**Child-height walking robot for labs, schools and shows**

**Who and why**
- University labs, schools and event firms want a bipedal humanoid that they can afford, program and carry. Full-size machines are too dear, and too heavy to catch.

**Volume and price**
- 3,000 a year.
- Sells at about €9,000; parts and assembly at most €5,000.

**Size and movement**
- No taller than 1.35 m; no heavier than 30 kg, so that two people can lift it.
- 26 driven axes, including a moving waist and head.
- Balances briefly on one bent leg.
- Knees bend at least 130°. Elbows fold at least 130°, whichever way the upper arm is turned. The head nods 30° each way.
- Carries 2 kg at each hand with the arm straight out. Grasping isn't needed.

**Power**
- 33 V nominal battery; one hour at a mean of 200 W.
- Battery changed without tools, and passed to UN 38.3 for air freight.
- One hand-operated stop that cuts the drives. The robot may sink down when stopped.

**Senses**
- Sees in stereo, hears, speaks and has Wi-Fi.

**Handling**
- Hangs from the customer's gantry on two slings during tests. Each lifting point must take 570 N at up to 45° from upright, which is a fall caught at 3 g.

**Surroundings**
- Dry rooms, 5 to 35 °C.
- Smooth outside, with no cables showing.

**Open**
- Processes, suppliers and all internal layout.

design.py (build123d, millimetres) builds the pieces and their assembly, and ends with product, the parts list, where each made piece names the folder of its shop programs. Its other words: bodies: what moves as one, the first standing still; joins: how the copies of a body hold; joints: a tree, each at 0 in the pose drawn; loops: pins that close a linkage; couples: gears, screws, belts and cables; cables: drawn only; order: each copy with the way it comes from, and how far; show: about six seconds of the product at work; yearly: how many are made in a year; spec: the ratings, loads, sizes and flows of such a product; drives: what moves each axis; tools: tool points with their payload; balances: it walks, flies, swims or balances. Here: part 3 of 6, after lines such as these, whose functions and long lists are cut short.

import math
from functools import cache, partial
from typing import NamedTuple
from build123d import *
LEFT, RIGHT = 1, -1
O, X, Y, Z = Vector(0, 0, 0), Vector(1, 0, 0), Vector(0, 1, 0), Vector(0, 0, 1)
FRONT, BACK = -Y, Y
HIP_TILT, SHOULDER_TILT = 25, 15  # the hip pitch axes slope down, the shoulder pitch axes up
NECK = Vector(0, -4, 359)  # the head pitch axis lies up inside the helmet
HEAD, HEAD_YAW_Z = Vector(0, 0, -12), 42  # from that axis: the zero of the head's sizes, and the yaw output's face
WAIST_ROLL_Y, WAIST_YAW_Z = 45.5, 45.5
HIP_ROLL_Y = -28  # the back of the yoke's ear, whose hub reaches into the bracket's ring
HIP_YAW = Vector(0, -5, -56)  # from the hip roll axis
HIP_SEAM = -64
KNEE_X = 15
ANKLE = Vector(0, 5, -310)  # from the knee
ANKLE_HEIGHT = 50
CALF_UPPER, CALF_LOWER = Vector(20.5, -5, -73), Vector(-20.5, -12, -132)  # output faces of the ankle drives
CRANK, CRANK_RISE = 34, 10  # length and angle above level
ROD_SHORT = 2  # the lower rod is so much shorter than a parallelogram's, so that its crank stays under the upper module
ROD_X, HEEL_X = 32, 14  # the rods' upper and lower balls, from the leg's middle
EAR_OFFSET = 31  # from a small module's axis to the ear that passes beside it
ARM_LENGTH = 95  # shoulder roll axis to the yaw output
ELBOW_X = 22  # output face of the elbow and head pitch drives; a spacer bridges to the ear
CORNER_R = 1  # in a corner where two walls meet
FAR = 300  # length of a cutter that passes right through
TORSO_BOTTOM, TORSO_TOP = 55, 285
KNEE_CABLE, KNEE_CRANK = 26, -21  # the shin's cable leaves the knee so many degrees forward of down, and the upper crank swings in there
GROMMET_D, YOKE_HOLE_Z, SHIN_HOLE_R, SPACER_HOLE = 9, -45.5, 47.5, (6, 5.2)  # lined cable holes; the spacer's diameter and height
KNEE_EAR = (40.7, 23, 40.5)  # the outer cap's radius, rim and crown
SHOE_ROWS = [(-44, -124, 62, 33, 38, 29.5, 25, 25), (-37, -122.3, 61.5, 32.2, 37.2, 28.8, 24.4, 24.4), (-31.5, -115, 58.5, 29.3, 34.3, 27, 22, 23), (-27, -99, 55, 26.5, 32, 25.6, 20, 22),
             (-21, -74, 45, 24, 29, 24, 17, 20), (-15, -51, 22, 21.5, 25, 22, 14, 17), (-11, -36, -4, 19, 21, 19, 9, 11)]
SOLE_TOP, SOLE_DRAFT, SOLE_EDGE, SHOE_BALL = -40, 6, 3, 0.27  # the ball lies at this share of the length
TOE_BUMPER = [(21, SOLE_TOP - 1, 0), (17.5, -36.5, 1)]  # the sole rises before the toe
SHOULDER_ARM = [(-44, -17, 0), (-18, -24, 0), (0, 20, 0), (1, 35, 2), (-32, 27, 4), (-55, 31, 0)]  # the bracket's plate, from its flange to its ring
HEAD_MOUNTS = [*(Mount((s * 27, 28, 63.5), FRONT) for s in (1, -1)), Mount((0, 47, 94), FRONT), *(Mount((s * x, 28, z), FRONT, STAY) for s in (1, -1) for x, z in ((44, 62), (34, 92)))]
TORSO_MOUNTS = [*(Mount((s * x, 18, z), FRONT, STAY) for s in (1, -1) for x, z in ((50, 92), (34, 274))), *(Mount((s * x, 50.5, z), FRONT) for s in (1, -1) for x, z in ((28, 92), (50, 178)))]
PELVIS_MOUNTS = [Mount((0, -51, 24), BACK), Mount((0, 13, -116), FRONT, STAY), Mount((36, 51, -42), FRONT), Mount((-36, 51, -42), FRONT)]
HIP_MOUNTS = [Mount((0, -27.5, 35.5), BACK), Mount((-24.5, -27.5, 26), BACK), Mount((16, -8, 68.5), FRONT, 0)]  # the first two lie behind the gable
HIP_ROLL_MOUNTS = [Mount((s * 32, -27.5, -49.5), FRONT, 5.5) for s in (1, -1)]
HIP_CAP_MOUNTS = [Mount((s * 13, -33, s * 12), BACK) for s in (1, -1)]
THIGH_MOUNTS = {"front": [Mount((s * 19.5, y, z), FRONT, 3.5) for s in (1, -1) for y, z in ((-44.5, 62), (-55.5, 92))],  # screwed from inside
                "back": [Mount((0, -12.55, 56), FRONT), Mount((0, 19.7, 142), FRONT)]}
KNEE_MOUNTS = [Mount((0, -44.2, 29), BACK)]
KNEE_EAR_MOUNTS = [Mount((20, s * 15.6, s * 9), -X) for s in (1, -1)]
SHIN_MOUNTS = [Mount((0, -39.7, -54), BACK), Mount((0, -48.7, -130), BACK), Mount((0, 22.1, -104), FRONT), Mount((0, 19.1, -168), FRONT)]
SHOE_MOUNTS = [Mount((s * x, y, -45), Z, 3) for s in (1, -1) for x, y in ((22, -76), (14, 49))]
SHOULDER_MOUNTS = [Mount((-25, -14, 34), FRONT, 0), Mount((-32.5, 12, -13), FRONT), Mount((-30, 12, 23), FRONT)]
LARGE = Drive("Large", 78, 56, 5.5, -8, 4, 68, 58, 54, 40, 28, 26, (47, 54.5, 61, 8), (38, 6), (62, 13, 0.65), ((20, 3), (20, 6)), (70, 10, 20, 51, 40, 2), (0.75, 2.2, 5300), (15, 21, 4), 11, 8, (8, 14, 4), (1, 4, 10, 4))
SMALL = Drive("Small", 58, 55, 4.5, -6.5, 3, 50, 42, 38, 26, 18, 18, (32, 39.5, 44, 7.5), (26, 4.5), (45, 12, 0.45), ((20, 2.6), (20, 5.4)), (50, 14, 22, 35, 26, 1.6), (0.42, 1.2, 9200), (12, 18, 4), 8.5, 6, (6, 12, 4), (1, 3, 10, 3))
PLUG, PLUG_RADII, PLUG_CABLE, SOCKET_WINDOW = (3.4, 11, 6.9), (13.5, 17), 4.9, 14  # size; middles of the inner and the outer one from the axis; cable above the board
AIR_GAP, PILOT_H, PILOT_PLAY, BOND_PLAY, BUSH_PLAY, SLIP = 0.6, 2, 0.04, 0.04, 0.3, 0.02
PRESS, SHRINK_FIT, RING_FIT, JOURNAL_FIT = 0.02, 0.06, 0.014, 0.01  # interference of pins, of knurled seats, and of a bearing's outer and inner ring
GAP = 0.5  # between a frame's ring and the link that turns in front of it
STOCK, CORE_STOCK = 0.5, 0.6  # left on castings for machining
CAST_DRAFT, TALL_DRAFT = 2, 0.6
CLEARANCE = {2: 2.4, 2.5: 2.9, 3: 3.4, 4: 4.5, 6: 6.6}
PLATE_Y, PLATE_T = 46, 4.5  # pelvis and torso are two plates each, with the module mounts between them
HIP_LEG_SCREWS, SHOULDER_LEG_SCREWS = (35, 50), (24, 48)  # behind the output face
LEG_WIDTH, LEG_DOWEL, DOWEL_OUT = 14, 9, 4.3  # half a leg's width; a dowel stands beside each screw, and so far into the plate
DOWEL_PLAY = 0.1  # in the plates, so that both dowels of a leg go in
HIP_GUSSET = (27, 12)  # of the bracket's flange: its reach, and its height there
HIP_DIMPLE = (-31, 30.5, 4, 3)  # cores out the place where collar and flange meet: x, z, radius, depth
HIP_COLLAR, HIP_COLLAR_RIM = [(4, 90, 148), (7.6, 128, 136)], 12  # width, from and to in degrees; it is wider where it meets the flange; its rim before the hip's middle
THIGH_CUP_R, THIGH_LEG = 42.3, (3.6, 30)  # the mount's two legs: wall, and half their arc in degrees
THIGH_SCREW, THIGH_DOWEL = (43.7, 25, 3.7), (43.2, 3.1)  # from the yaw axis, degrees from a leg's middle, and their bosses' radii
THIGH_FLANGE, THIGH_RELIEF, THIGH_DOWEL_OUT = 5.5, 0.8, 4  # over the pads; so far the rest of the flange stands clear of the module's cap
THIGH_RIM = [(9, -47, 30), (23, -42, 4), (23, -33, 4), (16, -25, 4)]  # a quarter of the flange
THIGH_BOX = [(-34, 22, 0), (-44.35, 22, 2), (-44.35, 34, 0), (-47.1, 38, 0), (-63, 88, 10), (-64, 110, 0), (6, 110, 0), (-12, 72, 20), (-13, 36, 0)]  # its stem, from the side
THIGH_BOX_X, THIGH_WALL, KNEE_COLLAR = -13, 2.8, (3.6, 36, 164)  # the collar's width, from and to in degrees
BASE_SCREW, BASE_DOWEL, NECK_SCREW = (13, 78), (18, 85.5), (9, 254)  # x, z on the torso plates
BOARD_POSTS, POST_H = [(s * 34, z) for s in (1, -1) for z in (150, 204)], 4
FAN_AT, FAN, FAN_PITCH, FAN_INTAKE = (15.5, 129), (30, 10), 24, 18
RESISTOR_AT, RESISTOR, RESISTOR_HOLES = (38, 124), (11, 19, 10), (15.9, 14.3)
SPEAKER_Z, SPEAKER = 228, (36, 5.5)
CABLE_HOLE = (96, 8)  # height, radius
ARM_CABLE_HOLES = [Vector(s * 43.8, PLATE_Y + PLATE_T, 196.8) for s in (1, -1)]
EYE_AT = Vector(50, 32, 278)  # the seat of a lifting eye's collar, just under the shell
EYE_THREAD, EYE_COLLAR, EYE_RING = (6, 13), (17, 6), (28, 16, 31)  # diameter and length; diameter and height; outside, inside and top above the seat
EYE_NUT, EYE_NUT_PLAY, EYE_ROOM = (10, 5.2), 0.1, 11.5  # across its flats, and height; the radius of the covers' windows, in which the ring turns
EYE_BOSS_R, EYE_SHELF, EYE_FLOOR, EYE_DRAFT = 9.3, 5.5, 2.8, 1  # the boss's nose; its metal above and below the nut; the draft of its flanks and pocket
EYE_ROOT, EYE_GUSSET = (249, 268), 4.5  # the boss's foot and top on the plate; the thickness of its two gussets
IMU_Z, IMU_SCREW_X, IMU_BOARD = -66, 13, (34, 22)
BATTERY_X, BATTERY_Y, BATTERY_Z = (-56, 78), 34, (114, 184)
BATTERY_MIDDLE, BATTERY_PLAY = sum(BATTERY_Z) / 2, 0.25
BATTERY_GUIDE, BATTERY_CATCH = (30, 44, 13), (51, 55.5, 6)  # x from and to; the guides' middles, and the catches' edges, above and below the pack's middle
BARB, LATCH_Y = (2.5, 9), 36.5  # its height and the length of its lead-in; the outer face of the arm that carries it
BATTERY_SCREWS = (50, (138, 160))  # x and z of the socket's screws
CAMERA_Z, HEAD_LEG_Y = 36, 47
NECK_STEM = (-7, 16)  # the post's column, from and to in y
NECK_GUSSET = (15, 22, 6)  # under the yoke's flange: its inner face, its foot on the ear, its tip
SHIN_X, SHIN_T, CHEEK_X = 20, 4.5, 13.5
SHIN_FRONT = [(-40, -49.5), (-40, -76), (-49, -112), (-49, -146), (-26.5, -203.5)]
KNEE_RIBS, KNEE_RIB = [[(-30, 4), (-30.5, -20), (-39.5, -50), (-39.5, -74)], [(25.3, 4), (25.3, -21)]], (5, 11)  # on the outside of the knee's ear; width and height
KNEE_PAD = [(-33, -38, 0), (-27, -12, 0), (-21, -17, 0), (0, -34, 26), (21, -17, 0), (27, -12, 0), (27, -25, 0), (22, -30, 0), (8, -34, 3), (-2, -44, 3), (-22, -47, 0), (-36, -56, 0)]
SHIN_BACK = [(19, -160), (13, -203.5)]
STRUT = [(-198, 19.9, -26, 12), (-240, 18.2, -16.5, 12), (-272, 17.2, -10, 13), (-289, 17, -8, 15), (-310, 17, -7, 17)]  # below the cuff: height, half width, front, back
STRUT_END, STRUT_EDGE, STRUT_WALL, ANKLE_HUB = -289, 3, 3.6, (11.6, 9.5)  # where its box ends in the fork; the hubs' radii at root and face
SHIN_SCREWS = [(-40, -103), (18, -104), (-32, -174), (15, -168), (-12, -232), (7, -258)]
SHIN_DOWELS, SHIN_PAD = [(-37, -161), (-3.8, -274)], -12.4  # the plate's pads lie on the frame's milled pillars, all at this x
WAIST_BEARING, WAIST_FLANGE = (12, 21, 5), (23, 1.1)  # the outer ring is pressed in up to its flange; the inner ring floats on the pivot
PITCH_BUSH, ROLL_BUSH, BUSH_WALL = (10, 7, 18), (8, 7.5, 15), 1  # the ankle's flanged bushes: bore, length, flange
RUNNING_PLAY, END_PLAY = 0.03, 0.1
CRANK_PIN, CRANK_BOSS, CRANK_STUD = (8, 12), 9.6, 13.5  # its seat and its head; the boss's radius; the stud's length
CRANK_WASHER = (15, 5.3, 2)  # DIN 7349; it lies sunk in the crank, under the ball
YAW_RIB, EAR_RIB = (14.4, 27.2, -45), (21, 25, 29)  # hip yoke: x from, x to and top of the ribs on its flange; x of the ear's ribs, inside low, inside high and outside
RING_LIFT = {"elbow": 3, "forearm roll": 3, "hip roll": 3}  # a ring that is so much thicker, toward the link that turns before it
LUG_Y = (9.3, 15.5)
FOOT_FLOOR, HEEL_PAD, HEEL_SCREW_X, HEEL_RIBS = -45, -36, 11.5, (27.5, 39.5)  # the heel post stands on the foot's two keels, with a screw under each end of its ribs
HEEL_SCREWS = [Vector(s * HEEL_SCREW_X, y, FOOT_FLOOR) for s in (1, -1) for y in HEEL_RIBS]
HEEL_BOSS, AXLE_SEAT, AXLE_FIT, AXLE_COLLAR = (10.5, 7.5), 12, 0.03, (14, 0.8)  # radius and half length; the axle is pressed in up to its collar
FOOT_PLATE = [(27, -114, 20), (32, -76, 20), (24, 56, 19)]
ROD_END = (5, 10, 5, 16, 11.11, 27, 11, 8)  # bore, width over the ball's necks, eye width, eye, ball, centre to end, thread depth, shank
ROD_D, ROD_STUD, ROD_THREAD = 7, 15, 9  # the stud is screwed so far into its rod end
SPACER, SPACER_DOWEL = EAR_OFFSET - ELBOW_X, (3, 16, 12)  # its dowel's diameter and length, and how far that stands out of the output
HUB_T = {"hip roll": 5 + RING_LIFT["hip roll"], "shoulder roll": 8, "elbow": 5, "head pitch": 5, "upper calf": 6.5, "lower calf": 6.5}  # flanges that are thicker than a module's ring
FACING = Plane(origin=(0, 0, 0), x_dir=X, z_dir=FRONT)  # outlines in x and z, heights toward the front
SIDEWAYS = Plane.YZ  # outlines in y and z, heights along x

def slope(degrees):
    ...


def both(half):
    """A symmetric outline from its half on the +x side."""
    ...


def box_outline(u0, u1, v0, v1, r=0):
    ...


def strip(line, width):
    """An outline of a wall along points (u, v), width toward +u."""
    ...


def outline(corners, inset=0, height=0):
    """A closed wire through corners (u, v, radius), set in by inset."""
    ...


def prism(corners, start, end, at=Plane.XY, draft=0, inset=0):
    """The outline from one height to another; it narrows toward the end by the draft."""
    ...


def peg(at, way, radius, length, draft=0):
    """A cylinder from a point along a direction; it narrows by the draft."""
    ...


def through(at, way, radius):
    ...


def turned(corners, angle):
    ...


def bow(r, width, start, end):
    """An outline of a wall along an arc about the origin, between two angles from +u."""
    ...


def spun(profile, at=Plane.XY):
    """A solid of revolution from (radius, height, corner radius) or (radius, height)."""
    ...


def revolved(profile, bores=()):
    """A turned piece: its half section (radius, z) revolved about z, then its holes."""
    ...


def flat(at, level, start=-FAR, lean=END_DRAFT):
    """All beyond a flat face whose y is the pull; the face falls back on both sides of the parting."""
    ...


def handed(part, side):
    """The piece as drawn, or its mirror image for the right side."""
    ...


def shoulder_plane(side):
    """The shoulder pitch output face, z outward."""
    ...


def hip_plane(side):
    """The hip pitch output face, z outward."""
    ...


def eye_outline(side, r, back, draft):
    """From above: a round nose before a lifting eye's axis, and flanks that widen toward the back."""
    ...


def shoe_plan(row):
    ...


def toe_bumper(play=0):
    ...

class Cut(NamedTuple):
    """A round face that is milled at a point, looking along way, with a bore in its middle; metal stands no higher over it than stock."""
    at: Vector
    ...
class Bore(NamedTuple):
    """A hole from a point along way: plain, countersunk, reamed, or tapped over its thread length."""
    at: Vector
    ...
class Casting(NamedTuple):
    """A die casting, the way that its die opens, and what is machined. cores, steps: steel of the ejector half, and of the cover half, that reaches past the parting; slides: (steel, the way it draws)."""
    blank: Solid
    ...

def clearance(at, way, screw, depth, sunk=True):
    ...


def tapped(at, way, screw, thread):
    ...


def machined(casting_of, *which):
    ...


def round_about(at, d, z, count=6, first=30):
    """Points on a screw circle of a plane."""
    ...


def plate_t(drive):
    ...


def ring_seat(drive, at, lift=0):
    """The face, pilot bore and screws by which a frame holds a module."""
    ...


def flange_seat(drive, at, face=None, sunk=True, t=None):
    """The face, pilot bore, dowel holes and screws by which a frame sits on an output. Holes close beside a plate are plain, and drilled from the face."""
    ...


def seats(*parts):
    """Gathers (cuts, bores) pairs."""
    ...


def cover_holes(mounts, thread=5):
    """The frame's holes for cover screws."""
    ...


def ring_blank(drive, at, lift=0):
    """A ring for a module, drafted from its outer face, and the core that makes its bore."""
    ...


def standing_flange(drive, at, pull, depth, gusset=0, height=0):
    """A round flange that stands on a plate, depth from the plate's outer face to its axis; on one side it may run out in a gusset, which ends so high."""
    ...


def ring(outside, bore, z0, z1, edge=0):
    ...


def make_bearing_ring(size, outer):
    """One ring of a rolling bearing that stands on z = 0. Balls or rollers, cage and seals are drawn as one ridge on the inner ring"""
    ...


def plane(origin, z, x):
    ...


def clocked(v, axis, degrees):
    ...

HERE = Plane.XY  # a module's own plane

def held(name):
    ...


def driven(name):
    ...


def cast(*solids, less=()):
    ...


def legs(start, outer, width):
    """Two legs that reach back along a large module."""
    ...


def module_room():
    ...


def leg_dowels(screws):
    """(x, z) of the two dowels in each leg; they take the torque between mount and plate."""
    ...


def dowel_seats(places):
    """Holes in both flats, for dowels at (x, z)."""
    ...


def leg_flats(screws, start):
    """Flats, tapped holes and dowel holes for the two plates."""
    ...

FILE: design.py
def shoulder_mount_casting():
    rim, r = -LARGE.stand - 8, LARGE.d / 2 + 1.2
    disc = peg(-Z * (LARGE.stand + STOCK), Z, r, plate_t(LARGE) + STOCK, CAST_DRAFT)
    roots = prism(both([(PLATE_Y + 1, rim, 0), (r + 0.3, -LARGE.stand - STOCK, 0), (r - 6.5, -GAP, 0)]), -20, 20, SIDEWAYS) & prism(box_outline(-LEG_WIDTH, LEG_WIDTH, -60, 60), rim, 0, draft=CAST_DRAFT)
    blank = cast(disc, roots, legs(rim, PLATE_Y + 1, LEG_WIDTH), less=[module_room(), ring_blank(LARGE, HERE)[1]])
    return Casting(blank, Z, rim, *seats(ring_seat(LARGE, HERE), leg_flats(SHOULDER_LEG_SCREWS, -6)), (peg(Z * (rim - 1), Z, r + 0.1, 8.5), peg(Z * (rim - 1), Z, r - 6, 0.5 - rim)))


def make_shoulder_mount():
    return machined(shoulder_mount_casting)


def on_plate(at, places):
    """(x, z) on a plate, for places (x, z) on the legs of a pair of module mounts."""
    return [(s * (p := at.from_local_coords((x, 0, z))).X, p.Z) for s in (1, -1) for x, z in places]


def dowel_holes(places, y, t):
    return [Bore(Vector(x, y, z), -Y * math.copysign(1, y), 4 + DOWEL_PLAY, t + 1, ream=True) for x, z in places]


BASE_DOWELS = [(s * BASE_DOWEL[0], BASE_DOWEL[1]) for s in (1, -1)]
PELVIS_SCREWS, PELVIS_DOWELS = on_plate(hip_plane(LEFT), [(0, -z) for z in HIP_LEG_SCREWS]), on_plate(hip_plane(LEFT), leg_dowels(HIP_LEG_SCREWS))
TORSO_SCREWS = on_plate(shoulder_plane(LEFT), [(0, -z) for z in SHOULDER_LEG_SCREWS]) + [(s * x, z) for x, z in (BASE_SCREW, NECK_SCREW) for s in (1, -1)]
TORSO_DOWELS = on_plate(shoulder_plane(LEFT), leg_dowels(SHOULDER_LEG_SCREWS)) + BASE_DOWELS
PELVIS_T = plate_t(LARGE)


def pelvis_front_casting():
    outer = PLATE_Y + PELVIS_T
    plate = prism(both([(39, -90, 5), (49, -68, 5), (24, -22, 12), (17, 31, 14)]), outer, PLATE_Y, FACING, CAST_DRAFT)
    window = prism(both([(12, -78, 4), (17, -56, 5), (8, -24, 5)]), PLATE_Y - 1, outer + 1, FACING, CAST_DRAFT)
    bores = [clearance((x, -outer, z), BACK, 4, PELVIS_T + 1) for x, z in PELVIS_SCREWS] + [Bore(FRONT * outer, BACK, WAIST_BEARING[0] + 2, PELVIS_T + 1, ream=True)]
    return Casting(cast(plate, less=[window]), BACK, -outer, [], bores + dowel_holes(PELVIS_DOWELS, -outer, PELVIS_T) + cover_holes(PELVIS_MOUNTS[:1], 6)[1])


def make_pelvis_front_plate():
    return machined(pelvis_front_casting)


def pelvis_rear_casting():
    outer = PLATE_Y + PELVIS_T
    disc, core = peg(Y * PLATE_Y, Y, LARGE.d / 2 + 1.2, PELVIS_T + STOCK, CAST_DRAFT), ring_blank(*held("waist roll"))[1]
    plate = prism(both([(39, -90, 5), (49, -68, 5), (45, -34, 6), (30, -14, 0)]), -PLATE_Y, -outer, FACING, CAST_DRAFT)
    posts = [peg((s * IMU_SCREW_X, PLATE_Y, IMU_Z), Y, 3.2, PELVIS_T + 2, 3) for s in (1, -1)]
    bores = [clearance((x, outer, z), FRONT, 4, PELVIS_T + 1) for x, z in PELVIS_SCREWS] + [tapped((s * IMU_SCREW_X, outer + 2, IMU_Z), FRONT, 2.5, 8) for s in (1, -1)]
    bores += dowel_holes(PELVIS_DOWELS, outer, PELVIS_T)
    cables = prism(box_outline(-16, 16, -55, -43, 4), -outer - 1, 1 - PLATE_Y, FACING, CAST_DRAFT)
    return Casting(cast(disc, plate, *posts, less=[core, cables]), BACK, PLATE_Y, *seats(ring_seat(*held("waist roll")), ([], bores), cover_holes(PELVIS_MOUNTS[2:], 6)))


def make_pelvis_rear_plate():
    return machined(pelvis_rear_casting)


def waist_casting():
    """The black yoke that holds the yaw module between the roll output and a front bearing."""
    top, r, reach = WAIST_YAW_Z - GAP, LARGE.hub_r + 1, WAIST_ROLL_Y + 0.9
    side = prism(both([(r, -r, r - 1), (r + 0.6, 4, 8), (38.5, 16, 8), (39.6, top, 0)]), -60, 60, FACING)
    walls = prism(box_outline(-40.2, 40.2, -reach, reach, 12), top, -r - 1, draft=TALL_DRAFT) & side
    between = prism(box_outline(-60, 60, -39.6, 39.6), top - plate_t(LARGE) - STOCK, -r - 2, draft=-TALL_DRAFT)
    disc, core = ring_blank(*held("waist yaw"))
    bearing = [Cut(FRONT * WAIST_ROLL_Y, FRONT, 124, WAIST_BEARING[1] - RING_FIT, 7), Cut(FRONT * WAIST_ROLL_Y, FRONT, 30, WAIST_FLANGE[0] + 0.4, WAIST_FLANGE[1])]
    access = [Bore(Vector(p.X, -WAIST_ROLL_Y, p.Z), BACK, 5, 7) for p in round_about(driven("waist roll")[1], LARGE.hub_circle, 0)]  # for the driver
    return Casting(cast(walls, disc, less=[between, core]), -Z, -top, *seats(ring_seat(*held("waist yaw")), flange_seat(*driven("waist roll"), 124), (bearing, access)))


def make_waist_yoke():
    return machined(waist_casting)


def waist_pivot_profile():
    """z runs from the front plate's face toward the bearing. The journal slides into the inner ring, and the shoulder stays clear of it."""
    r, end = WAIST_BEARING[0] / 2, PELVIS_T + GAP + WAIST_BEARING[2]
    return [(r + 2.5, -1.5), (r + 2.5, 0), (r + 1.02, 0), (r + 1.02, PELVIS_T), (r - SLIP / 2, PELVIS_T), (r - SLIP / 2, end - 0.5), (r - 0.5, end)]


def make_waist_bearing_outer():
    with BuildPart() as outer:
        add([make_bearing_ring(WAIST_BEARING, True), ring(WAIST_FLANGE[0], WAIST_BEARING[1] - 1, 0, WAIST_FLANGE[1])])
    return outer.part


def make_pin(profile, bores=()):
    """A solid pin from its outline."""
    return revolved([(0, profile[0][1]), *profile, (0, profile[-1][1])], bores)


def make_waist_pivot():
    return make_pin(waist_pivot_profile())


def torso_base_casting():
    floor, face = TORSO_BOTTOM + 6, WAIST_YAW_Z - STOCK
    hub = peg(Z * floor, -Z, 29, floor - face, CAST_DRAFT)
    walls = prism(box_outline(-23, 23, -PLATE_Y - 0.8, PLATE_Y + 0.8, 2), floor, BASE_DOWEL[1] + 4.5, draft=1)
    between = prism(box_outline(-40, 40, -39.5, 39.5), floor + 4, 100, draft=-1)
    room = peg(Z * (WAIST_YAW_Z + plate_t(LARGE)), Z, 25, 30, -CAST_DRAFT)
    core = peg(Z * 40, Z, LARGE.pilot / 2 - 1.2, 12, -3)
    flats = [Cut(Vector(0, s * PLATE_Y, 74), Y * s, 58) for s in (1, -1)]
    bores = [tapped((k * BASE_SCREW[0], s * PLATE_Y, BASE_SCREW[1]), -Y * s, 4, 8) for s in (1, -1) for k in (1, -1)] + dowel_seats(BASE_DOWELS)
    blank = cast(hub, walls, peg(Z * floor, Z, 31, 4, CAST_DRAFT), less=[between, room, core])
    return Casting(blank, -Z, -floor, *seats(flange_seat(*driven("waist yaw"), 60), (flats, bores)), (peg(Z * (floor + 1), -Z, 27, floor - face + 0.8),))


def make_torso_base():
    return machined(torso_base_casting)


def fan_screws():
    return [(s * FAN_AT[0] + k * FAN_PITCH / 2, FAN_AT[1] + s * k * FAN_PITCH / 2) for s in (1, -1) for k in (1, -1)]


def resistor_screws():
    return [(RESISTOR_AT[0] + s * RESISTOR_HOLES[0] / 2, RESISTOR_AT[1] + s * RESISTOR_HOLES[1] / 2) for s in (1, -1)]


def eye_nut_z():
    """The underside of a lifting eye's nut, which is drawn up against the roof of its pocket."""
    return EYE_AT.Z - EYE_SHELF - EYE_NUT[1]


def eye_boss(side):
    """A round seat for a lifting eye, on two gussets that reach over the shoulder's module. The nut's pocket opens toward the module, and keeps the nut from turning."""
    (x, y, seat), r, (foot, root), (across, height) = on_side(EYE_AT, side), EYE_BOSS_R, EYE_ROOT, EYE_NUT
    top, nut, half, end = seat + STOCK, eye_nut_z(), across / 2 + EYE_NUT_PLAY, y + across / math.sqrt(3) + EYE_NUT_PLAY
    floor = nut - EYE_FLOOR
    flank = prism([(y - r - 1, top, 0), (y - r - 1, floor + 1.5, 0), (PLATE_Y, foot, 0), (PLATE_Y, root, 0), (y, top, 0)], -FAR, FAR, SIDEWAYS)
    boss = (flank & prism(eye_outline(side, r, PLATE_Y, EYE_DRAFT), foot, top)).fuse(peg((x, y, root), Z, r - 0.5, top - root))
    pocket = prism(box_outline(x - half, x + half, nut - EYE_NUT_PLAY, nut + height), -end, r + 1 - y, FACING, -EYE_DRAFT)
    between = prism(box_outline(x - r + EYE_GUSSET, x + r - EYE_GUSSET, foot - 5, floor, CORNER_R), -PLATE_Y, r + 1 - y, FACING, -CAST_DRAFT)
    return boss.cut(flat(Plane(origin=(x, y, top), x_dir=X, z_dir=Z), -0.01, lean=CAST_DRAFT), pocket, between)


def torso_plate_casting():
    """Drawn as the rear plate; the front one is the same, turned round. Its ribs are the battery's rails, guides and catches. The parting climbs over the lifting eyes' bosses to their axes."""
    outer, (low, high) = PLATE_Y + PLATE_T, BATTERY_Z
    plate = prism(both([(22, 69, 5), (42, 96, 8), (56, 130, 10), (58, 204, 10), (67, 228, 6), (59, EYE_ROOT[1], 7), (40, EYE_ROOT[1], 3), (32, 261, 3)]), -PLATE_Y, -outer, FACING, CAST_DRAFT)
    rails = [prism(box_outline(-44, 44, z, z + 3.6, 1), -PLATE_Y, -23, FACING, TALL_DRAFT) for z in (low - 3.42, high + BATTERY_PLAY)]
    (near, far, rise), (edge, back, half), middle = BATTERY_GUIDE, BATTERY_CATCH, BATTERY_MIDDLE
    guides = [prism(box_outline(s * near, s * far, middle + k * rise - 2, middle + k * rise + 2, 1), -PLATE_Y, -BATTERY_Y - BATTERY_PLAY, FACING, 1) for s in (1, -1) for k in (1, -1)]
    guides += [prism(box_outline(s * edge, s * back, middle - half, middle + half, 0.8), -PLATE_Y, -LATCH_Y - BATTERY_PLAY, FACING, TALL_DRAFT) for s in (1, -1)]
    bosses, seat = [eye_boss(s) for s in (1, -1)], EYE_AT.Z + STOCK
    climb = prism([(EYE_AT.Y, FAR, 0), (EYE_AT.Y, seat, 0), (PLATE_Y, EYE_ROOT[1], 0), (PLATE_Y, FAR, 0)], -FAR, FAR, SIDEWAYS)
    posts = [peg((x, PLATE_Y, z), Y, 3.4, PLATE_T + POST_H, 3) for x, z in BOARD_POSTS]
    windows = [prism(box_outline(-26, 26, 193, 208, 5), 1 - PLATE_Y, -outer - 1, FACING, -CAST_DRAFT)]
    windows += [peg((x, PLATE_Y - 1, z), Y, r, 7, -CAST_DRAFT) for x, z, r in (*((s * FAN_AT[0], FAN_AT[1], FAN_INTAKE / 2) for s in (1, -1)), (0, SPEAKER_Z, 15), (0, *CABLE_HOLE))]
    bores = [clearance((x, outer, z), FRONT, 4, PLATE_T + 1) for x, z in TORSO_SCREWS] + [tapped((x, outer + POST_H, z), FRONT, 2.5, 10) for x, z in BOARD_POSTS]
    bores += [tapped((x, outer, z), FRONT, 2.5, 6) for x, z in fan_screws()] + [Bore(on_side(EYE_AT, s), -Z, CLEARANCE[EYE_THREAD[0]], EYE_THREAD[1] + 1) for s in (1, -1)] + [tapped((s * BATTERY_SCREWS[0], outer, z), FRONT, 2.5, 6) for s in (1, -1) for z in BATTERY_SCREWS[1]]
    bores += [Bore(p, FRONT, GROMMET_D, PLATE_T + 1) for p in ARM_CABLE_HOLES] + [tapped((x, outer, z), FRONT, 2, 6) for x, z in resistor_screws()] + dowel_holes(TORSO_DOWELS, outer, PLATE_T)
    cuts = [Cut(on_side(EYE_AT, s), Z, 2 * EYE_BOSS_R + 3) for s in (1, -1)]
    return Casting(cast(plate, *rails, *guides, *bosses, *posts, less=windows), BACK, PLATE_Y, cuts, bores + cover_holes(TORSO_MOUNTS[4:], 6)[1], steps=(climb,))


def make_torso_plate():
    return machined(torso_plate_casting)


def neck_post_casting():
    outer, inner, z, (front, back) = ELBOW_X - GAP, ELBOW_X - SMALL.stand - STOCK, NECK_SCREW[1], NECK_STEM
    disc, core = ring_blank(*held("head pitch"))
    reach = PLATE_Y + 1
    leg = [(32, 275, 8), (reach, z + 6, 2), (reach, z - 5, 0), (39, z - 5, 0), (22, 266, 8)]
    arch = prism([(back, 344, 0), (back, 279, 6), *leg, *((-u, v, r) for u, v, r in reversed(leg)), (front, 279, 6), (front, 334, 0)], outer, inner, SIDEWAYS, 1)
    feet = [prism(box_outline(s * 43 - 4, s * 43 + 4, z - 5, z + 4, 1), outer, -15, SIDEWAYS, TALL_DRAFT) for s in (1, -1)]
    ribs = [prism(box_outline(y - 1.6, y + 1.6, 274, top), outer, 4, SIDEWAYS, 1) for y, top in ((front + 2.4, 328), (back - 2.4, 333))]
    roof = [(28, 274.5, 0), (46, z + 3, 0), (42, z + 1, 0), (26, 269.5, 0)]
    ribs.append(prism([(0, 278, 0), *roof, (0, 273, 0), *((-u, v, r) for u, v, r in reversed(roof))], outer, -8, SIDEWAYS, 1))
    ribs.append(prism(bow(SMALL.d / 2 + 0.7, 3.4, 264, 312), outer, 4, SIDEWAYS.shift_origin(NECK), 1))
    flats = [Cut(Vector(3, s * PLATE_Y, z), Y * s, 44) for s in (1, -1)]
    bores = [tapped((k * NECK_SCREW[0], s * PLATE_Y, z), -Y * s, 4, 8) for s in (1, -1) for k in (1, -1)]
    return Casting(cast(disc, arch, *feet, *ribs, less=[core]), -X, -outer, *seats(ring_seat(*held("head pitch")), (flats, bores)))


def make_neck_post():
    return machined(neck_post_casting)


def neck_yoke_casting():
    """An ear on the pitch output's spacer; its flange reaches over the pitch module and carries the yaw output. Two gussets brace the corner."""
    t, r, top, (near, foot, tip) = HUB_T["head pitch"], SMALL.hub_r, HEAD_YAW_Z - plate_t(SMALL), NECK_GUSSET
    outer, face = EAR_OFFSET + t, driven("head pitch")[1].offset(SPACER)
    ear = prism(both([(r + 0.2, -r - 0.2, r), (r + 0.2, top + 1, 0)]), outer, EAR_OFFSET - STOCK, SIDEWAYS, CAST_DRAFT)
    flank = prism([(outer, foot, 0), (EAR_OFFSET - 1, foot + 1, 0), (tip, top + 0.5, 0), (outer, top + 0.5, 0)], -40, 40, FACING)
    gussets = [flank & prism(box_outline(s * near, s * (r - 0.3), 0, HEAD_YAW_Z), outer, 0, SIDEWAYS, TALL_DRAFT) for s in (1, -1)]
    core = peg(X * (outer + 1), -X, SMALL.pilot / 2 - 1.2, 8, -3)
    blank = cast(ear, standing_flange(*driven("head yaw"), -X, outer), *gussets, less=[core])
    return Casting(blank, -X, -outer, *seats(flange_seat(SMALL, face, 44, t=t), flange_seat(*driven("head yaw"), 86, False)))


def make_neck_yoke():
    return machined(neck_yoke_casting)


CAMERA_SCREWS = [Vector(s * 8, -HEAD_LEG_Y, CAMERA_Z) for s in (1, -1)]
MICROPHONE_SCREWS = [Vector(0, HEAD_LEG_Y, z) for z in (68, 84)]


def head_frame_casting():
    """A ring for the yaw module, with a leg down to the camera and one up to the microphones. The helmet's back is screwed to that leg and to two tabs."""
    drive, at = held("head yaw")
    (disc, core), (x, y, z) = ring_blank(drive, at), HEAD_MOUNTS[0].at
    base = at.origin.Z + GAP
    top = base + plate_t(SMALL) + STOCK
    plate = prism(both([(13, -HEAD_LEG_Y - 0.9, 1), (24, -16, 0), (x + 4.8, y - 7, 2), (x + 4.8, y + 0.6, 1), (11.4, HEAD_LEG_Y + 1.1, 1)]), base, top, draft=CAST_DRAFT)
    camera_leg = prism(box_outline(-12.6, 12.6, -HEAD_LEG_Y - 0.9, -41.8, 1), base, CAMERA_Z - 6, draft=TALL_DRAFT)
    rear_leg = prism(box_outline(-10.5, 10.5, 41.8, HEAD_LEG_Y + 0.8, 1), top, HEAD_MOUNTS[2].at[2] + 4, draft=TALL_DRAFT)
    tabs = [prism(box_outline(s * x - 4.2, s * x + 4.2, y - 5, y + 0.03, 0.5), top, z + 4, draft=1) for s in (1, -1)]
    pads = [Cut(Vector(0, -HEAD_LEG_Y, CAMERA_Z + 8), FRONT, 44), Cut(Vector(0, HEAD_LEG_Y, 76), BACK, 54)]
    bores = [tapped(p, BACK, 2.5, 6) for p in CAMERA_SCREWS] + [tapped(p, FRONT, 2.5, 6) for p in MICROPHONE_SCREWS]
    return Casting(cast(disc, plate, camera_leg, rear_leg, *tabs, less=[core]), Z, base, *seats(ring_seat(drive, at), (pads, bores), cover_holes(HEAD_MOUNTS, 6)))


def make_head_frame():
    return machined(head_frame_casting)


# ---------------------------------------------------------------- leg frames
def hip_bracket_casting():
    """The pitch flange runs out in a gusset, which joins a collar on the roll module's thick ring."""
    outer, inner, lift = -HIP_ROLL_Y - GAP, -HIP_ROLL_Y - LARGE.stand - STOCK, RING_LIFT["hip roll"]
    disc, core = ring_blank(*held("hip roll"), lift)
    arm = prism([(-29, 43, 0), (-38.5, 24, 0), (-38.2, 11, 0), (38.2, 11, 0), (31.2, 37.5, 6), (15, 60, 20), (-3, 87.5, 2), (-7.9, 90, 0)], outer, inner - 1, FACING, CAST_DRAFT)
    flange = standing_flange(*driven("hip pitch"), BACK, outer, *HIP_GUSSET)
    collar = [prism(bow(LARGE.d / 2 + 0.6 + k, width - k, start, end), outer, HIP_COLLAR_RIM, FACING, 1) for k, (width, start, end) in enumerate(HIP_COLLAR)]
    x, z, r, depth = HIP_DIMPLE
    dimple = peg((x, -outer, z), BACK, r, depth, 30)
    work = seats(ring_seat(*held("hip roll"), lift), flange_seat(*driven("hip pitch"), 122, False), cover_holes(HIP_MOUNTS, 4.5))
    return Casting(cast(disc, arm, flange, *collar, less=[core, dimple]), BACK, -outer, *work, cores=(dimple,))


def make_hip_bracket(side):
    return handed(machined(hip_bracket_casting), side)


YOKE_HOLE = Vector(0, HIP_ROLL_Y - plate_t(LARGE), YOKE_HOLE_Z)


def hip_yoke_casting():
    outer, inner, r, t = plate_t(LARGE) - HIP_ROLL_Y, -HIP_ROLL_Y - STOCK, LARGE.hub_r, HUB_T["hip roll"]
    ear = peg(FRONT * outer, BACK, r + 3.5, outer - inner, CAST_DRAFT)
    hub = peg(FRONT * outer, BACK, LARGE.flange / 2 + 0.5, t + STOCK, CAST_DRAFT)  # reaches the output through the bracket's ring
    relief = peg(Y * HIP_ROLL_Y, BACK, LARGE.d / 2 + 3, 2 * STOCK, -CAST_DRAFT) - hub  # where it turns before that ring
    arm = prism(both([(36, HIP_YAW.Z + 0.3, 2), (36, -44, 3), (r + 3.4, -34, 6), (r + 3.4, 0, 0)]), outer, inner, FACING, CAST_DRAFT)
    low, high, outside = EAR_RIB
    ribs = [prism([(s * x, z, 1) for x, z in ((high, 3), (outside, 3), (outside, -55), (low, -55), (low, -21), (high, -9))], outer, outer + 10, FACING, CAST_DRAFT) for s in (1, -1)]
    ribs += [prism(box_outline(s * 8.5 - 2, s * 8.5 + 2, -55, -25, 1), outer, outer + 10, FACING, CAST_DRAFT) for s in (1, -1)]
    near, far, top = YAW_RIB  # gussets between the flange's screws carry the leg's moment round the corner
    flank = prism([(-outer, HIP_YAW.Z + 1, 0), (-outer, top + 1.6, 0), (0.3 - inner, top + 1.6, 0), (2.2 - inner, top, 2), (-20, top - 0.2, 8), (0, HIP_YAW.Z + 5, 0), (0, HIP_YAW.Z + 1.4, 0)], -40, 40, SIDEWAYS)
    ribs += [flank & prism([(s * x, y, 0) for x, y in ((near, -outer), (far + 0.2, -outer), (far - 0.4, -1), (24.4, -1), (24.2, -8.5), (near + 0.3, -14))], HIP_YAW.Z, 0) for s in (1, -1)]
    flange = standing_flange(*driven("hip yaw"), BACK, outer + HIP_YAW.Y)
    core = peg(FRONT * (outer + 1), BACK, LARGE.pilot / 2 - 1.2, t + 3, -3)
    pins = [peg((s * (near + far) / 2, -outer - 11, HIP_YAW.Z + 5.5), BACK, 2.6, 26, 1) for s in (1, -1)]  # core the gussets' roots along their neutral line
    return Casting(cast(ear, hub, arm, flange, *ribs, less=[core, relief, *pins]), BACK, -outer, *seats(flange_seat(*driven("hip roll"), LARGE.nose, t=t), flange_seat(*driven("hip yaw"), 96, False), cover_holes(HIP_ROLL_MOUNTS), cover_holes(HIP_CAP_MOUNTS, 6), ([], [Bore(YOKE_HOLE, BACK, GROMMET_D, 7)])), tuple(pins))


def make_hip_yoke(side):
    return handed(machined(hip_yoke_casting), side)


THIGH_SCREWS = [clocked(Y * s * THIGH_SCREW[0], Z, k * THIGH_SCREW[1]) - Z * LARGE.length for s in (1, -1) for k in (1, -1)]
THIGH_DOWELS = [Y * s * THIGH_DOWEL[0] - Z * LARGE.length for s in (1, -1)]


def thigh_legs(width):
    return [bow(LARGE.d / 2 + 0.6, width, middle - THIGH_LEG[1], middle + THIGH_LEG[1]) for middle in (90, 270)]

def thigh_mount_casting():
    """A cup for the yaw module; two curved legs reach past it, each with two screws and a dowel for the thigh frame."""
    r, rim, end, yaw = THIGH_CUP_R, HIP_SEAM - HIP_YAW.Z - 1.5, -LARGE.length - STOCK, held("hip yaw")[1]
    cup = spun([(0, -GAP), (r - 0.4, -GAP, 1), (r, rim), (r - 0.2, rim - 8), (0, rim - 8)])
    pair = [prism(leg, rim, end, draft=TALL_DRAFT, inset=-0.5) for leg in thigh_legs(THIGH_LEG[0])]
    bosses = [peg((p.X, p.Y, rim), -Z, boss + 0.5, rim - end, TALL_DRAFT) for places, boss in ((THIGH_SCREWS, THIGH_SCREW[2]), (THIGH_DOWELS, THIGH_DOWEL[1])) for p in places]
    ends = [Cut(p, -Z, 52) for p in THIGH_DOWELS]
    bores = [*(tapped(p, Z, 4, 10) for p in THIGH_SCREWS), *(Bore(p, Z, 3, 10 - THIGH_DOWEL_OUT, ream=True) for p in THIGH_DOWELS)]
    cover = yaw.to_local_coords(Vector(THIGH_MOUNTS["back"][1].at))
    bores += [tapped((0, s * cover.Y, cover.Z), -Y * math.copysign(1, s * cover.Y), 2.5, 4.5) for s in (1, -1)]  # it fits either way round
    floor, bore = -LARGE.stand - STOCK, LARGE.d / 2 + 0.6
    room = spun([(0, floor), (bore, floor), (bore + 0.25, rim - 8), (bore + 0.25 + (rim - 8 - end + 1) * slope(TALL_DRAFT), end - 1), (0, end - 1)])
    blank = cast(cup, *pair, *bosses, less=[room, ring_blank(LARGE, HERE)[1]])
    return Casting(blank, Z, rim, *seats(ring_seat(LARGE, HERE), (ends, bores)), (peg(Z * (rim - 1), Z, r - 1, -rim - 1),))


def make_thigh_mount():
    return machined(thigh_mount_casting)


def thigh_underside(x):
    """The height of the thigh flange's underside, which is drafted both ways from the parting."""
    return held("hip yaw")[1].origin.Z - LARGE.length - THIGH_FLANGE + slope(TALL_DRAFT) * abs(x - KNEE_X + GAP)


def thigh_screw_seats():
    places = [held("hip yaw")[1].from_local_coords(p) for p in THIGH_SCREWS]
    return [Vector(p.X, p.Y, thigh_underside(p.X)) for p in places]


def thigh_frame_casting():
    """A closed box from the yaw flange into a collar on the knee's ring. A slide forms its hollow and the flange, of which only two pads touch the mount."""
    outer, inner, yaw, room = KNEE_X - GAP, KNEE_X - LARGE.stand - STOCK, held("hip yaw")[1], LARGE.d / 2 + 0.6
    y, top, (width, start, end), (disc, core) = yaw.origin.Y, yaw.origin.Z - LARGE.length, KNEE_COLLAR, ring_blank(*held("knee"))
    head, deck = Plane(origin=Y * y), top - THIGH_RELIEF
    above = prism([*((x, thigh_underside(x), 0) for x in (-60, outer, 60)), (60, FAR, 0), (-60, FAR, 0)], -FAR, FAR, FACING)
    rim = both([*THIGH_RIM, *((u, -v, r) for u, v, r in reversed(THIGH_RIM))])
    flange = above & prism(rim, deck - THIGH_FLANGE, deck, head, CAST_DRAFT)
    pads = [prism(leg, deck, top + STOCK, head, 3) & prism(rim, deck, top + 1, head, 3, 0.3) for leg in thigh_legs(9)]
    stem = prism(THIGH_BOX, outer, THIGH_BOX_X, SIDEWAYS, 1)
    hollow = prism([(u, v + 10 * (v > deck - THIGH_FLANGE), r) for u, v, r in THIGH_BOX], outer, THIGH_BOX_X, SIDEWAYS, inset=THIGH_WALL + 0.3)
    hollow &= prism(box_outline(THIGH_BOX_X + THIGH_WALL, outer - THIGH_WALL, -90, 30), top + 1, 0, draft=TALL_DRAFT).cut(through(O, X, room + width))
    plugs = prism(box_outline(-20, 0, y - SOCKET_WINDOW / 2 - 1, y + SOCKET_WINDOW / 2 + 1, 1), top + 1, top - 2.5, draft=3)  # room for the module's connectors
    collar = prism(bow(room - 2, width + 2, start, end), outer, THIGH_BOX_X, SIDEWAYS, CAST_DRAFT) & prism([(outer, -45, 0), (outer, 40, 0), (4, 40, 0), (THIGH_BOX_X, -8, 0), (THIGH_BOX_X, -45, 0)], 0, 50)
    tabs = [prism(box_outline(v - grip - 0.1, v + 0.1, z - 4.5, z + 4.5, 1), outer if x > 0 else THIGH_BOX_X + 1, x + math.copysign(3.5, x), SIDEWAYS, 1) for (x, v, z), _, grip in THIGH_MOUNTS["front"]]
    faces = [Cut(yaw.from_local_coords(p), Z, 52) for p in THIGH_DOWELS]
    bores = [*(clearance(p, Z, 4, THIGH_FLANGE + 1, False) for p in thigh_screw_seats()), *(Bore(face.at, -Z, 3 + SLIP, THIGH_FLANGE + 1, ream=True) for face in faces)]
    land = prism(box_outline(LARGE.d / 2 + 0.2, 50, -20, 20), outer + 1, inner - 1, SIDEWAYS, -1)  # a flat for the gate
    blank = cast(disc, stem, flange, *pads, collar, *tabs, less=[core, hollow, plugs, land, peg(X * inner, -X, room, 45, -1)])
    work = seats(ring_seat(*held("knee")), (faces, bores), cover_holes(THIGH_MOUNTS["front"] + THIGH_MOUNTS["back"][:1] + KNEE_MOUNTS, 4.5))
    slide = above & prism(rim, 0, FAR, head, inset=-3)
    return Casting(blank, -X, -outer, *work, slides=((slide.fuse(hollow), Z),))


def make_thigh_frame(side):
    return handed(machined(thigh_frame_casting), side)


def strut_half(side, seam):
    """The strut from a seam out to one flank, whose edges are round; its faces lean from there toward the seam."""
    def level(z, half, front, back):
        lean = (half - side * seam) * slope(1)
        return outline([(seam, front + lean, 0), (side * half, front, STRUT_EDGE), (side * half, back, STRUT_EDGE), (seam, back - lean, 0)], 0, z)
    return Solid.make_loft([level(*row) for row in STRUT], ruled=True)


def strut_flank(side):
    """The steel that forms a flank's taper, round edges and hub."""
    top = STRUT[0][0]
    line = [(30, top), (SHIN_X, top - 1.5), (SHIN_X - STRUT_EDGE - 0.3, top - 5), *((half - STRUT_EDGE, z) for z, half, *_ in STRUT[1:]), (STRUT[-1][1] - STRUT_EDGE, -400), (30, -400)]
    return prism([(side * x, z, 0) for x, z in line], -FAR, FAR, FACING)


def ankle_cheek(side):
    """A shin plate's boss for a bush of the ankle's pitch axis, and its seat."""
    at, (root, face), half = ANKLE + X * side * CHEEK_X, ANKLE_HUB, STRUT[-1][1]
    boss = spun([(0, CHEEK_X - STOCK), (root + 0.6, CHEEK_X - STOCK), (root + 0.7, half - STRUT_EDGE), (root + 0.5, half + 1, 2), (face, SHIN_X, 1), (0, SHIN_X)], plane(ANKLE, X * side, Y))
    return boss, ([Cut(at, -X * side, 26)], [Bore(at, X * side, PITCH_BUSH[0] + 2 * BUSH_WALL, 8, ream=True)])


def on_pads(places):
    return [Vector(SHIN_PAD, y, z) for y, z in places]


def shin_screw_heads():
    """On the plate's flank, which tapers in the strut."""
    def half(z):
        return next((a + (b - a) * (z - top) / (low - top) for (top, a, *_), (low, b, *_) in zip(STRUT, STRUT[1:]) if low < z <= top), SHIN_X + 0.2) - 0.2
    return [Vector(-half(z), y, z) for y, z in SHIN_SCREWS]


def shin_pads(way):
    """The faces on which frame and plate meet; each is milled in one set-up with its cheek."""
    return [Cut(p, way, 18) for p in on_pads(SHIN_SCREWS + SHIN_DOWELS)], []


SHIN_HOLE = X * SHIN_X + clocked(-Z, X, -KNEE_CABLE) * SHIN_HOLE_R


def shin_outline(top):
    return [*((u, v, 0) for u, v in SHIN_FRONT if v < top), *((u, v, 0) for u, v in SHIN_BACK[::-1]), (23.5, -150, 0)]


def shin_frame_casting():
    inner, fork = SHIN_X - SHIN_T, STRUT[-1][1] - SHIN_T
    ear = peg(X * SHIN_X, -X, LARGE.hub_r + 0.3, SHIN_X - KNEE_X + STOCK, CAST_DRAFT)
    plate = prism([(-20, 14, 0), (-30.5, 8, 4), (-31, -20, 0), *shin_outline(0), (25.2, -73, 0), (24, -43, 0), (30.5, -28, 4), (30.5, 8, 4), (20, 14, 0)], SHIN_X, inner, SIDEWAYS, 1)
    disc, core = ring_blank(*held("upper calf"))
    walls = [prism(strip(line, width), SHIN_X, SHIN_PAD + 0.2, SIDEWAYS, 1) for line, width in ((SHIN_FRONT, 4.8), (SHIN_BACK, -4.2))]
    ribs = [*(prism(strip(line, KNEE_RIB[0]), SHIN_X, SHIN_X + KNEE_RIB[1], SIDEWAYS, CAST_DRAFT) for line in KNEE_RIBS), prism(KNEE_PAD, SHIN_X, KNEE_EAR[1] - GAP, SIDEWAYS, 3) - peg(SHIN_HOLE - X, X, 7, 5, -3)]
    pillars = [peg((x, p.Y, p.Z), -X, 4.4, x - p.X + STOCK, 1) for p in on_pads(SHIN_SCREWS + SHIN_DOWELS) for x in [SHIN_X if p.Z > STRUT[0][0] else inner - 0.5]]
    levels = [(z, half - SHIN_T, front + STRUT_WALL, back - STRUT_WALL) for z, half, front, back in STRUT[:-1]]
    hollow = Solid.make_loft([outline([(-SHIN_X, front - 0.6, 0), (x, front, 1.5), (x, back, 1.5), (-SHIN_X, back + 0.6, 0)], 0, z) for z, x, front, back in levels], ruled=True)
    gap = prism([(-30, STRUT_END + 2, 0), (fork - 4, STRUT_END + 1, 4), (fork, STRUT_END - 4, 4), (fork, -330, 0), (-30, -330, 0)], -40, 40, FACING)
    strut = strut_half(1, SHIN_PAD + 0.1).cut(hollow, gap)
    boss, bearing = ankle_cheek(1)
    holes = [core, peg((inner - 1, CALF_LOWER.Y, CALF_LOWER.Z), X, SMALL.d / 2 + 0.9, 7, CAST_DRAFT), peg(X * (SHIN_X + 1), -X, LARGE.pilot / 2 - 1.2, 8, -3)]
    bores = [tapped(p, X, 4, 11.5) for p in on_pads(SHIN_SCREWS)] + [Bore(p, X, 4, 10 - DOWEL_OUT, ream=True) for p in on_pads(SHIN_DOWELS)] + [Bore(SHIN_HOLE, -X, GROMMET_D, 6)]
    blank = cast(cast(ear, plate, disc, *walls, *ribs, less=[strut_flank(1)]), strut, *pillars, boss, less=holes)
    return Casting(blank, -X, -SHIN_X, *seats(ring_seat(*held("upper calf")), flange_seat(*driven("knee"), 82), bearing, shin_pads(-X), ([], bores), cover_holes(SHIN_MOUNTS, 6.5), cover_holes(KNEE_EAR_MOUNTS, 6)), (strut_flank(1),))


def make_shin_frame(side):
    return handed(machined(shin_frame_casting), side)


def shin_plate_casting():
    plate = prism([(-44.8, -95, 3), *shin_outline(-100), (25, -95, 3)], -SHIN_X, SHIN_T - SHIN_X, SIDEWAYS, 1)
    core = ring_blank(*held("lower calf"))[1]
    boss, bearing = ankle_cheek(-1)
    upper = peg((-SHIN_X - 1, CALF_UPPER.Y, CALF_UPPER.Z), X, SMALL.d / 2 + 0.5, 7, -CAST_DRAFT)
    bores = [clearance(p, X, 4, SHIN_PAD - p.X + 1) for p in shin_screw_heads()] + [Bore(p, -X, 4 + SLIP, SHIN_X + SHIN_PAD + 1, ream=True) for p in on_pads(SHIN_DOWELS)]
    pads = [peg(p - X * 3.5, X, 4.5, 3.5 + STOCK, 3) for p in on_pads(SHIN_SCREWS + SHIN_DOWELS)]
    lobe = peg((-SHIN_X, *SHIN_SCREWS[3]), X, 5.8, SHIN_T, 1)
    return Casting(cast(plate.cut(strut_flank(-1)), lobe, strut_half(-1, SHIN_PAD - 0.2), boss, *pads, less=[core, upper]), X, -SHIN_X, *seats(ring_seat(*held("lower calf")), bearing, shin_pads(X), ([], bores)), (strut_flank(-1),))


def make_shin_plate(side):
    return handed(machined(shin_plate_casting), side)


def crank_casting():
    """Drawn on its module's output; the arm points away from the dowel, and the crank pin comes through its boss from behind."""
    t, r = HUB_T["upper calf"], SMALL.hub_r
    hub = peg(Z * t, -Z, r + 0.2, t + STOCK, CAST_DRAFT)
    arm = prism([(-6, -16, 0), (-6, 16, 0), (-21, 7.2, 8), (-CRANK - 6, 6, 5.5), (-CRANK - 6, -6, 5.5), (-21, -7.2, 8)], t, -STOCK, draft=CAST_DRAFT)  # waisted where the rod leans past it
    boss, seat = peg((-CRANK, 0, t), -Z, CRANK_BOSS, t + STOCK, CAST_DRAFT), Bore(-X * CRANK, Z, CRANK_PIN[0], t + 1, CRANK_PIN[1], ream=True)
    recess = peg((-CRANK, 0, t - CRANK_WASHER[2]), Z, CRANK_WASHER[0] / 2 + 0.15, CRANK_WASHER[2] + 1, -3)
    return Casting(cast(hub, arm, boss, less=[recess]), -Z, -t, *seats(flange_seat(SMALL, HERE, 90, t=t), ([], [seat])), (recess,))


def make_crank():
    return machined(crank_casting)


def crank_pin_profile():
    """A fitted bolt. Its shoulder stays short of the washer, so the nut clamps ball, washer and crank on its head with 5 kN; it is threaded only beyond the ball."""
    (seat, head), t, stud = CRANK_PIN, HUB_T["upper calf"], (ROD_END[0] - SLIP) / 2
    r, end, shoulder, root = (seat + PRESS) / 2, t + CRANK_STUD, t - CRANK_WASHER[2] - 0.4, 0.5
    blend = [(stud + root * (1 - math.sin(math.radians(a))), shoulder + root * (1 - math.cos(math.radians(a)))) for a in (0, 45, 90)]
    return [(head / 2 - 0.1, 0), (head / 2 - 0.1, 0.1), (r, head / 2 - r), (r, shoulder - 0.3), (r - 0.2, shoulder), *blend, (stud, end - 0.5), (stud - 0.5, end)]


def make_crank_pin():
    return make_pin(crank_pin_profile())


def make_bush(size):
    """The flange stands on z = 0, the sleeve points down."""
    bore, length, flange = size
    r, end = bore / 2 + BUSH_WALL, BUSH_WALL - length
    return revolved([(bore / 2, end), (r - 0.2, end), (r, end + 0.6), (r, 0), (flange / 2, 0), (flange / 2, BUSH_WALL), (bore / 2 + 0.6, BUSH_WALL), (bore / 2, BUSH_WALL - 0.6)])


def cross_profile(stock=0):
    r, shoulder = (PITCH_BUSH[0] - RUNNING_PLAY) / 2 + stock, CHEEK_X - BUSH_WALL - END_PLAY
    end = shoulder + PITCH_BUSH[1] - 0.4
    half = [(8.5, shoulder - 0.5), (8, shoulder), (r, shoulder), (r, end - 0.5), (r - 0.4, end)]
    return [(r, -z) for r, z in reversed(half)] + half


JOURNAL_STOCK = 0.1  # turned journals are ground for the bushes' lining
ROLL_PIN_D, ROLL_PIN_END = ROLL_BUSH[0] - RUNNING_PLAY, LUG_Y[1] + BUSH_WALL + END_PLAY
CROSS_BORE = Bore(Y * 8.5, -Y, ROLL_PIN_D - PRESS, 18, ream=True)


def make_ankle_cross():
    """z is the pitch axis; the roll pin is pressed through it."""
    return make_pin(cross_profile(), [CROSS_BORE])


def roll_pin_profile(stock=0):
    """Its head and a washer at its tip run on the bushes' flanges."""
    r, y, head = ROLL_PIN_D / 2 + stock, ROLL_PIN_END, ROLL_BUSH[2] / 2 - 0.5
    return [(head, -y - 2), (head, -y), (r, -y), (r, y - 0.5), (r - 0.4, y)]


ROLL_PIN_THREAD = tapped(Z * ROLL_PIN_END, -Z, 4, 9)


def make_roll_pin():
    return make_pin(roll_pin_profile(), [ROLL_PIN_THREAD])


HEEL = Vector(0, CRANK * math.cos(math.radians(CRANK_RISE)), CRANK * math.sin(math.radians(CRANK_RISE)))  # the heel axle, from the ankle
AXLE_D, AXLE_END = 8, HEEL_X - ROD_END[1] / 2


def heel_axle_profile():
    r, half, end, (collar, width) = (AXLE_SEAT + AXLE_FIT) / 2, HEEL_BOSS[1], AXLE_D / 2, AXLE_COLLAR
    return [(end, -AXLE_END), (r - 0.3, -half - 0.6), (r, -half), (r, half), (collar / 2, half), (collar / 2, half + width), (end, AXLE_END)]


AXLE_THREAD = tapped(Z * AXLE_END, -Z, 5, 2 * AXLE_END + 0.5)


def make_heel_axle():
    return make_pin(heel_axle_profile(), [AXLE_THREAD])


def foot_frame_casting():
    floor, (near, far), r = FOOT_FLOOR, LUG_Y, 10.4
    plate = prism(both(FOOT_PLATE), floor, floor + 3, draft=CAST_DRAFT)
    lug = prism(both([(r + 1, floor, 0), (r, r, r - 0.5)]), -30, 30, FACING)
    lugs = [lug & prism(box_outline(-20, 20, s * (near - 0.6), s * (far + 1)), floor, r + 1, draft=TALL_DRAFT) for s in (1, -1)]
    pads = [prism(box_outline(s * (HEEL_SCREW_X - 4), s * (HEEL_SCREW_X + 4), far + 2, HEEL_RIBS[1] + 5, 3), floor, HEEL_PAD + STOCK, draft=CAST_DRAFT) for s in (1, -1)]
    keel = prism([(-104, floor, 0), (24, floor, 0), (23, HEEL_PAD + STOCK - 0.1, 0), (16, floor + 16, 0), (-40, floor + 16, 10), (-103, floor + 6, 0)], -30, 30, SIDEWAYS)
    keels = [keel & prism(box_outline(s * 9.5, s * 13.4, -110, 50), floor, -20, draft=1) for s in (1, -1)]
    cuts = [Cut(Y * s * far, Y * s, 24) for s in (1, -1)]
    bores = [Bore(Y * far, -Y, ROLL_BUSH[0] + 2 * BUSH_WALL, 2 * far + 1, ream=True), *(clearance(p, Z, 4, HEEL_PAD - floor + 1) for p in HEEL_SCREWS)]
    seat = [Cut(Vector(p.X, p.Y + 1.5, HEEL_PAD), Z, 18, stock=4) for p in HEEL_SCREWS]
    return Casting(cast(plate, *lugs, *pads, *keels), Z, floor, cuts + seat, bores + cover_holes(SHOE_MOUNTS)[1])


def heel_post_casting():
    """An A-frame that stands on the foot's two pads and carries the axle that the rods pull."""
    foot, (r, half), reach, (front, back), halves = HEEL_PAD - STOCK, HEEL_BOSS, HEEL_SCREW_X + 4, HEEL_RIBS, []
    flare = prism(both([(reach, foot - 1, 0), (reach, foot + 11, 0), (half, HEEL.Z - r, 30), (half - 0.5, HEEL.Z, 0)]), 0, -60, FACING)
    for s in (1, -1):
        halves += [peg(HEEL, X * s, r, half, CAST_DRAFT), prism(box_outline(front, back, foot + 0.3, HEEL.Z), 0, s * 1.6, SIDEWAYS, CAST_DRAFT)]
        halves += [prism(box_outline(y - 3.7, y + 3.7, foot, foot + 11.5, 1), 0, s * reach, SIDEWAYS, 1) for y in HEEL_RIBS]
        halves += [flare & prism(box_outline(y - 2.2, y + 2.2, foot + 2, HEEL.Z - 2), 0, s * reach, SIDEWAYS, 1) for y in HEEL_RIBS]
    bores = [Bore(HEEL + X * half, -X, AXLE_SEAT, 2 * half + 1, ream=True), *(tapped((p.X, p.Y, HEEL_PAD), Z, 4, 8) for p in HEEL_SCREWS)]
    cores = [peg(HEEL, X * s, AXLE_SEAT / 2 - 1, half + 1, -CAST_DRAFT) for s in (1, -1)]
    return Casting(cast(*halves, less=cores), X, 0, [Cut(Vector(0, HEEL.Y, HEEL_PAD), -Z, 42)], bores)


def make_heel_post():
    return machined(heel_post_casting)


def make_foot_frame():
    return machined(foot_frame_casting)


def sole_hollows():
    """The pocket for the foot frame, and the holes by which the screws of shoe and heel post come out."""
    heads = [(at, 2.8) for at, _, _ in SHOE_MOUNTS] + [(at, 5) for at in HEEL_SCREWS]
    return [prism(both(FOOT_PLATE), SOLE_TOP + 1, FOOT_FLOOR, draft=CAST_DRAFT, inset=-0.5), *(peg(at, -Z, r, ANKLE_HEIGHT + FOOT_FLOOR, 3) for at, r in heads)]


def make_sole():
    plan, lip = shoe_plan(SHOE_ROWS[0]), TOE_BUMPER[1][1] + 1
    with BuildPart() as sole:
        add(prism(plan, SOLE_TOP, -ANKLE_HEIGHT, draft=SOLE_DRAFT))
        fillet(sole.faces().sort_by(Axis.Z)[0].edges(), SOLE_EDGE)
        add(prism(plan, SOLE_TOP, lip, draft=2 * SOLE_DRAFT) & toe_bumper())
        add(sole_hollows(), mode=Mode.SUBTRACT)
    return sole.part


def make_rod_end():
    """The ball's centre is the origin, its bore runs along y, the shank points down."""
    bore, _, width, eye, ball, reach, depth, shank = ROD_END
    with BuildPart() as end:
        add(peg(Y * (width / 2), -Y, eye / 2, width))
        chamfer(end.edges().filter_by(GeomType.CIRCLE), 0.8)
        add(spun([(0, -reach), (shank / 2, -reach), (shank / 2, -14), (width / 2 - 0.2, -6), (0, -6)]))
        add(peg(-Z * reach, Z, bore / 2, depth), mode=Mode.SUBTRACT)
        Sphere(ball / 2 + 0.03, mode=Mode.SUBTRACT)
    return end.part


def make_rod_end_ball():
    bore, width, _, _, ball = ROD_END[:5]
    with BuildPart() as part:
        Sphere(ball / 2, rotation=(90, 0, 0))
        add(peg(Y * (width / 2), -Y, bore / 2 + 1, width))
        add(through(O, Y, bore / 2), mode=Mode.SUBTRACT)
    return part.part


def rod_span(calf):
    """Between the balls: crank and heel make a parallelogram, the lower ones nearly."""
    return math.hypot(ROD_X - HEEL_X, ANKLE.Y - calf.Y, ANKLE.Z - calf.Z) - ROD_SHORT * (calf == CALF_LOWER)


def rod_length(calf):
    return round(rod_span(calf) - 2 * (ROD_END[5] - ROD_THREAD))


def rod_profile(calf):
    """A bar, stout against buckling, with a threaded stud at each end."""
    r, length = ROD_END[0] / 2, rod_length(calf)
    end = [(r - 0.5, 0), (r, 0.5), (r, ROD_STUD), (ROD_D / 2, ROD_STUD + ROD_D / 2 - r)]
    return end + [(radius, length - z) for radius, z in reversed(end)]


def make_rod(calf):
    return make_pin(rod_profile(calf))


def make_nut(d, across, height):
    with BuildPart() as nut:
        with BuildSketch():
            RegularPolygon(across / 2, 6, major_radius=False)
            Circle(d / 2, mode=Mode.SUBTRACT)
        extrude(amount=height)
    return nut.part


# ---------------------------------------------------------------- arm frames
def shoulder_bracket_casting():
    outer, inner = EAR_OFFSET - GAP, EAR_OFFSET - SMALL.stand - STOCK
    disc, core = ring_blank(*held("shoulder roll"))
    arm = prism(SHOULDER_ARM, outer, inner, FACING, CAST_DRAFT)
    along = [turned(box_outline(-46, 4, 29.8, 33.4), SHOULDER_TILT), turned(box_outline(-46, -30.5, -5.2, -1.6), SHOULDER_TILT), bow(SMALL.d / 2 + 0.7, 3.6, 198, 221)]
    ribs = [prism(rib, outer, 12, FACING, 1) for rib in along]
    pillars = [peg((x, -outer, z), Y, 3.1, outer + y, TALL_DRAFT) for (x, y, z), _, _ in SHOULDER_MOUNTS[1:]]
    flange = standing_flange(*driven("shoulder pitch"), BACK, outer)
    land = prism(box_outline(SMALL.d / 2 + 0.6, 40, -20, 20), outer + 1, inner - 1, FACING, -1)  # a flat for the gate
    return Casting(cast(disc, arm, flange, *pillars, *ribs, less=[core, land]), BACK, -outer, *seats(ring_seat(*held("shoulder roll")), flange_seat(*driven("shoulder pitch"), 84), cover_holes(SHOULDER_MOUNTS, 6)))


def make_shoulder_bracket(side):
    return handed(machined(shoulder_bracket_casting), side)


YOKE_FOOT = GAP - ARM_LENGTH


def yoke_ring():
    """The ring for the next module along the limb with the root of its ear, and the core of its bore."""
    disc, core = ring_blank(*held("shoulder yaw"))
    half = SMALL.hub_r + 4.4
    return [disc, prism(box_outline(-half, half, -31, -15), YOKE_FOOT, YOKE_FOOT + plate_t(SMALL) + STOCK, draft=CAST_DRAFT)], core
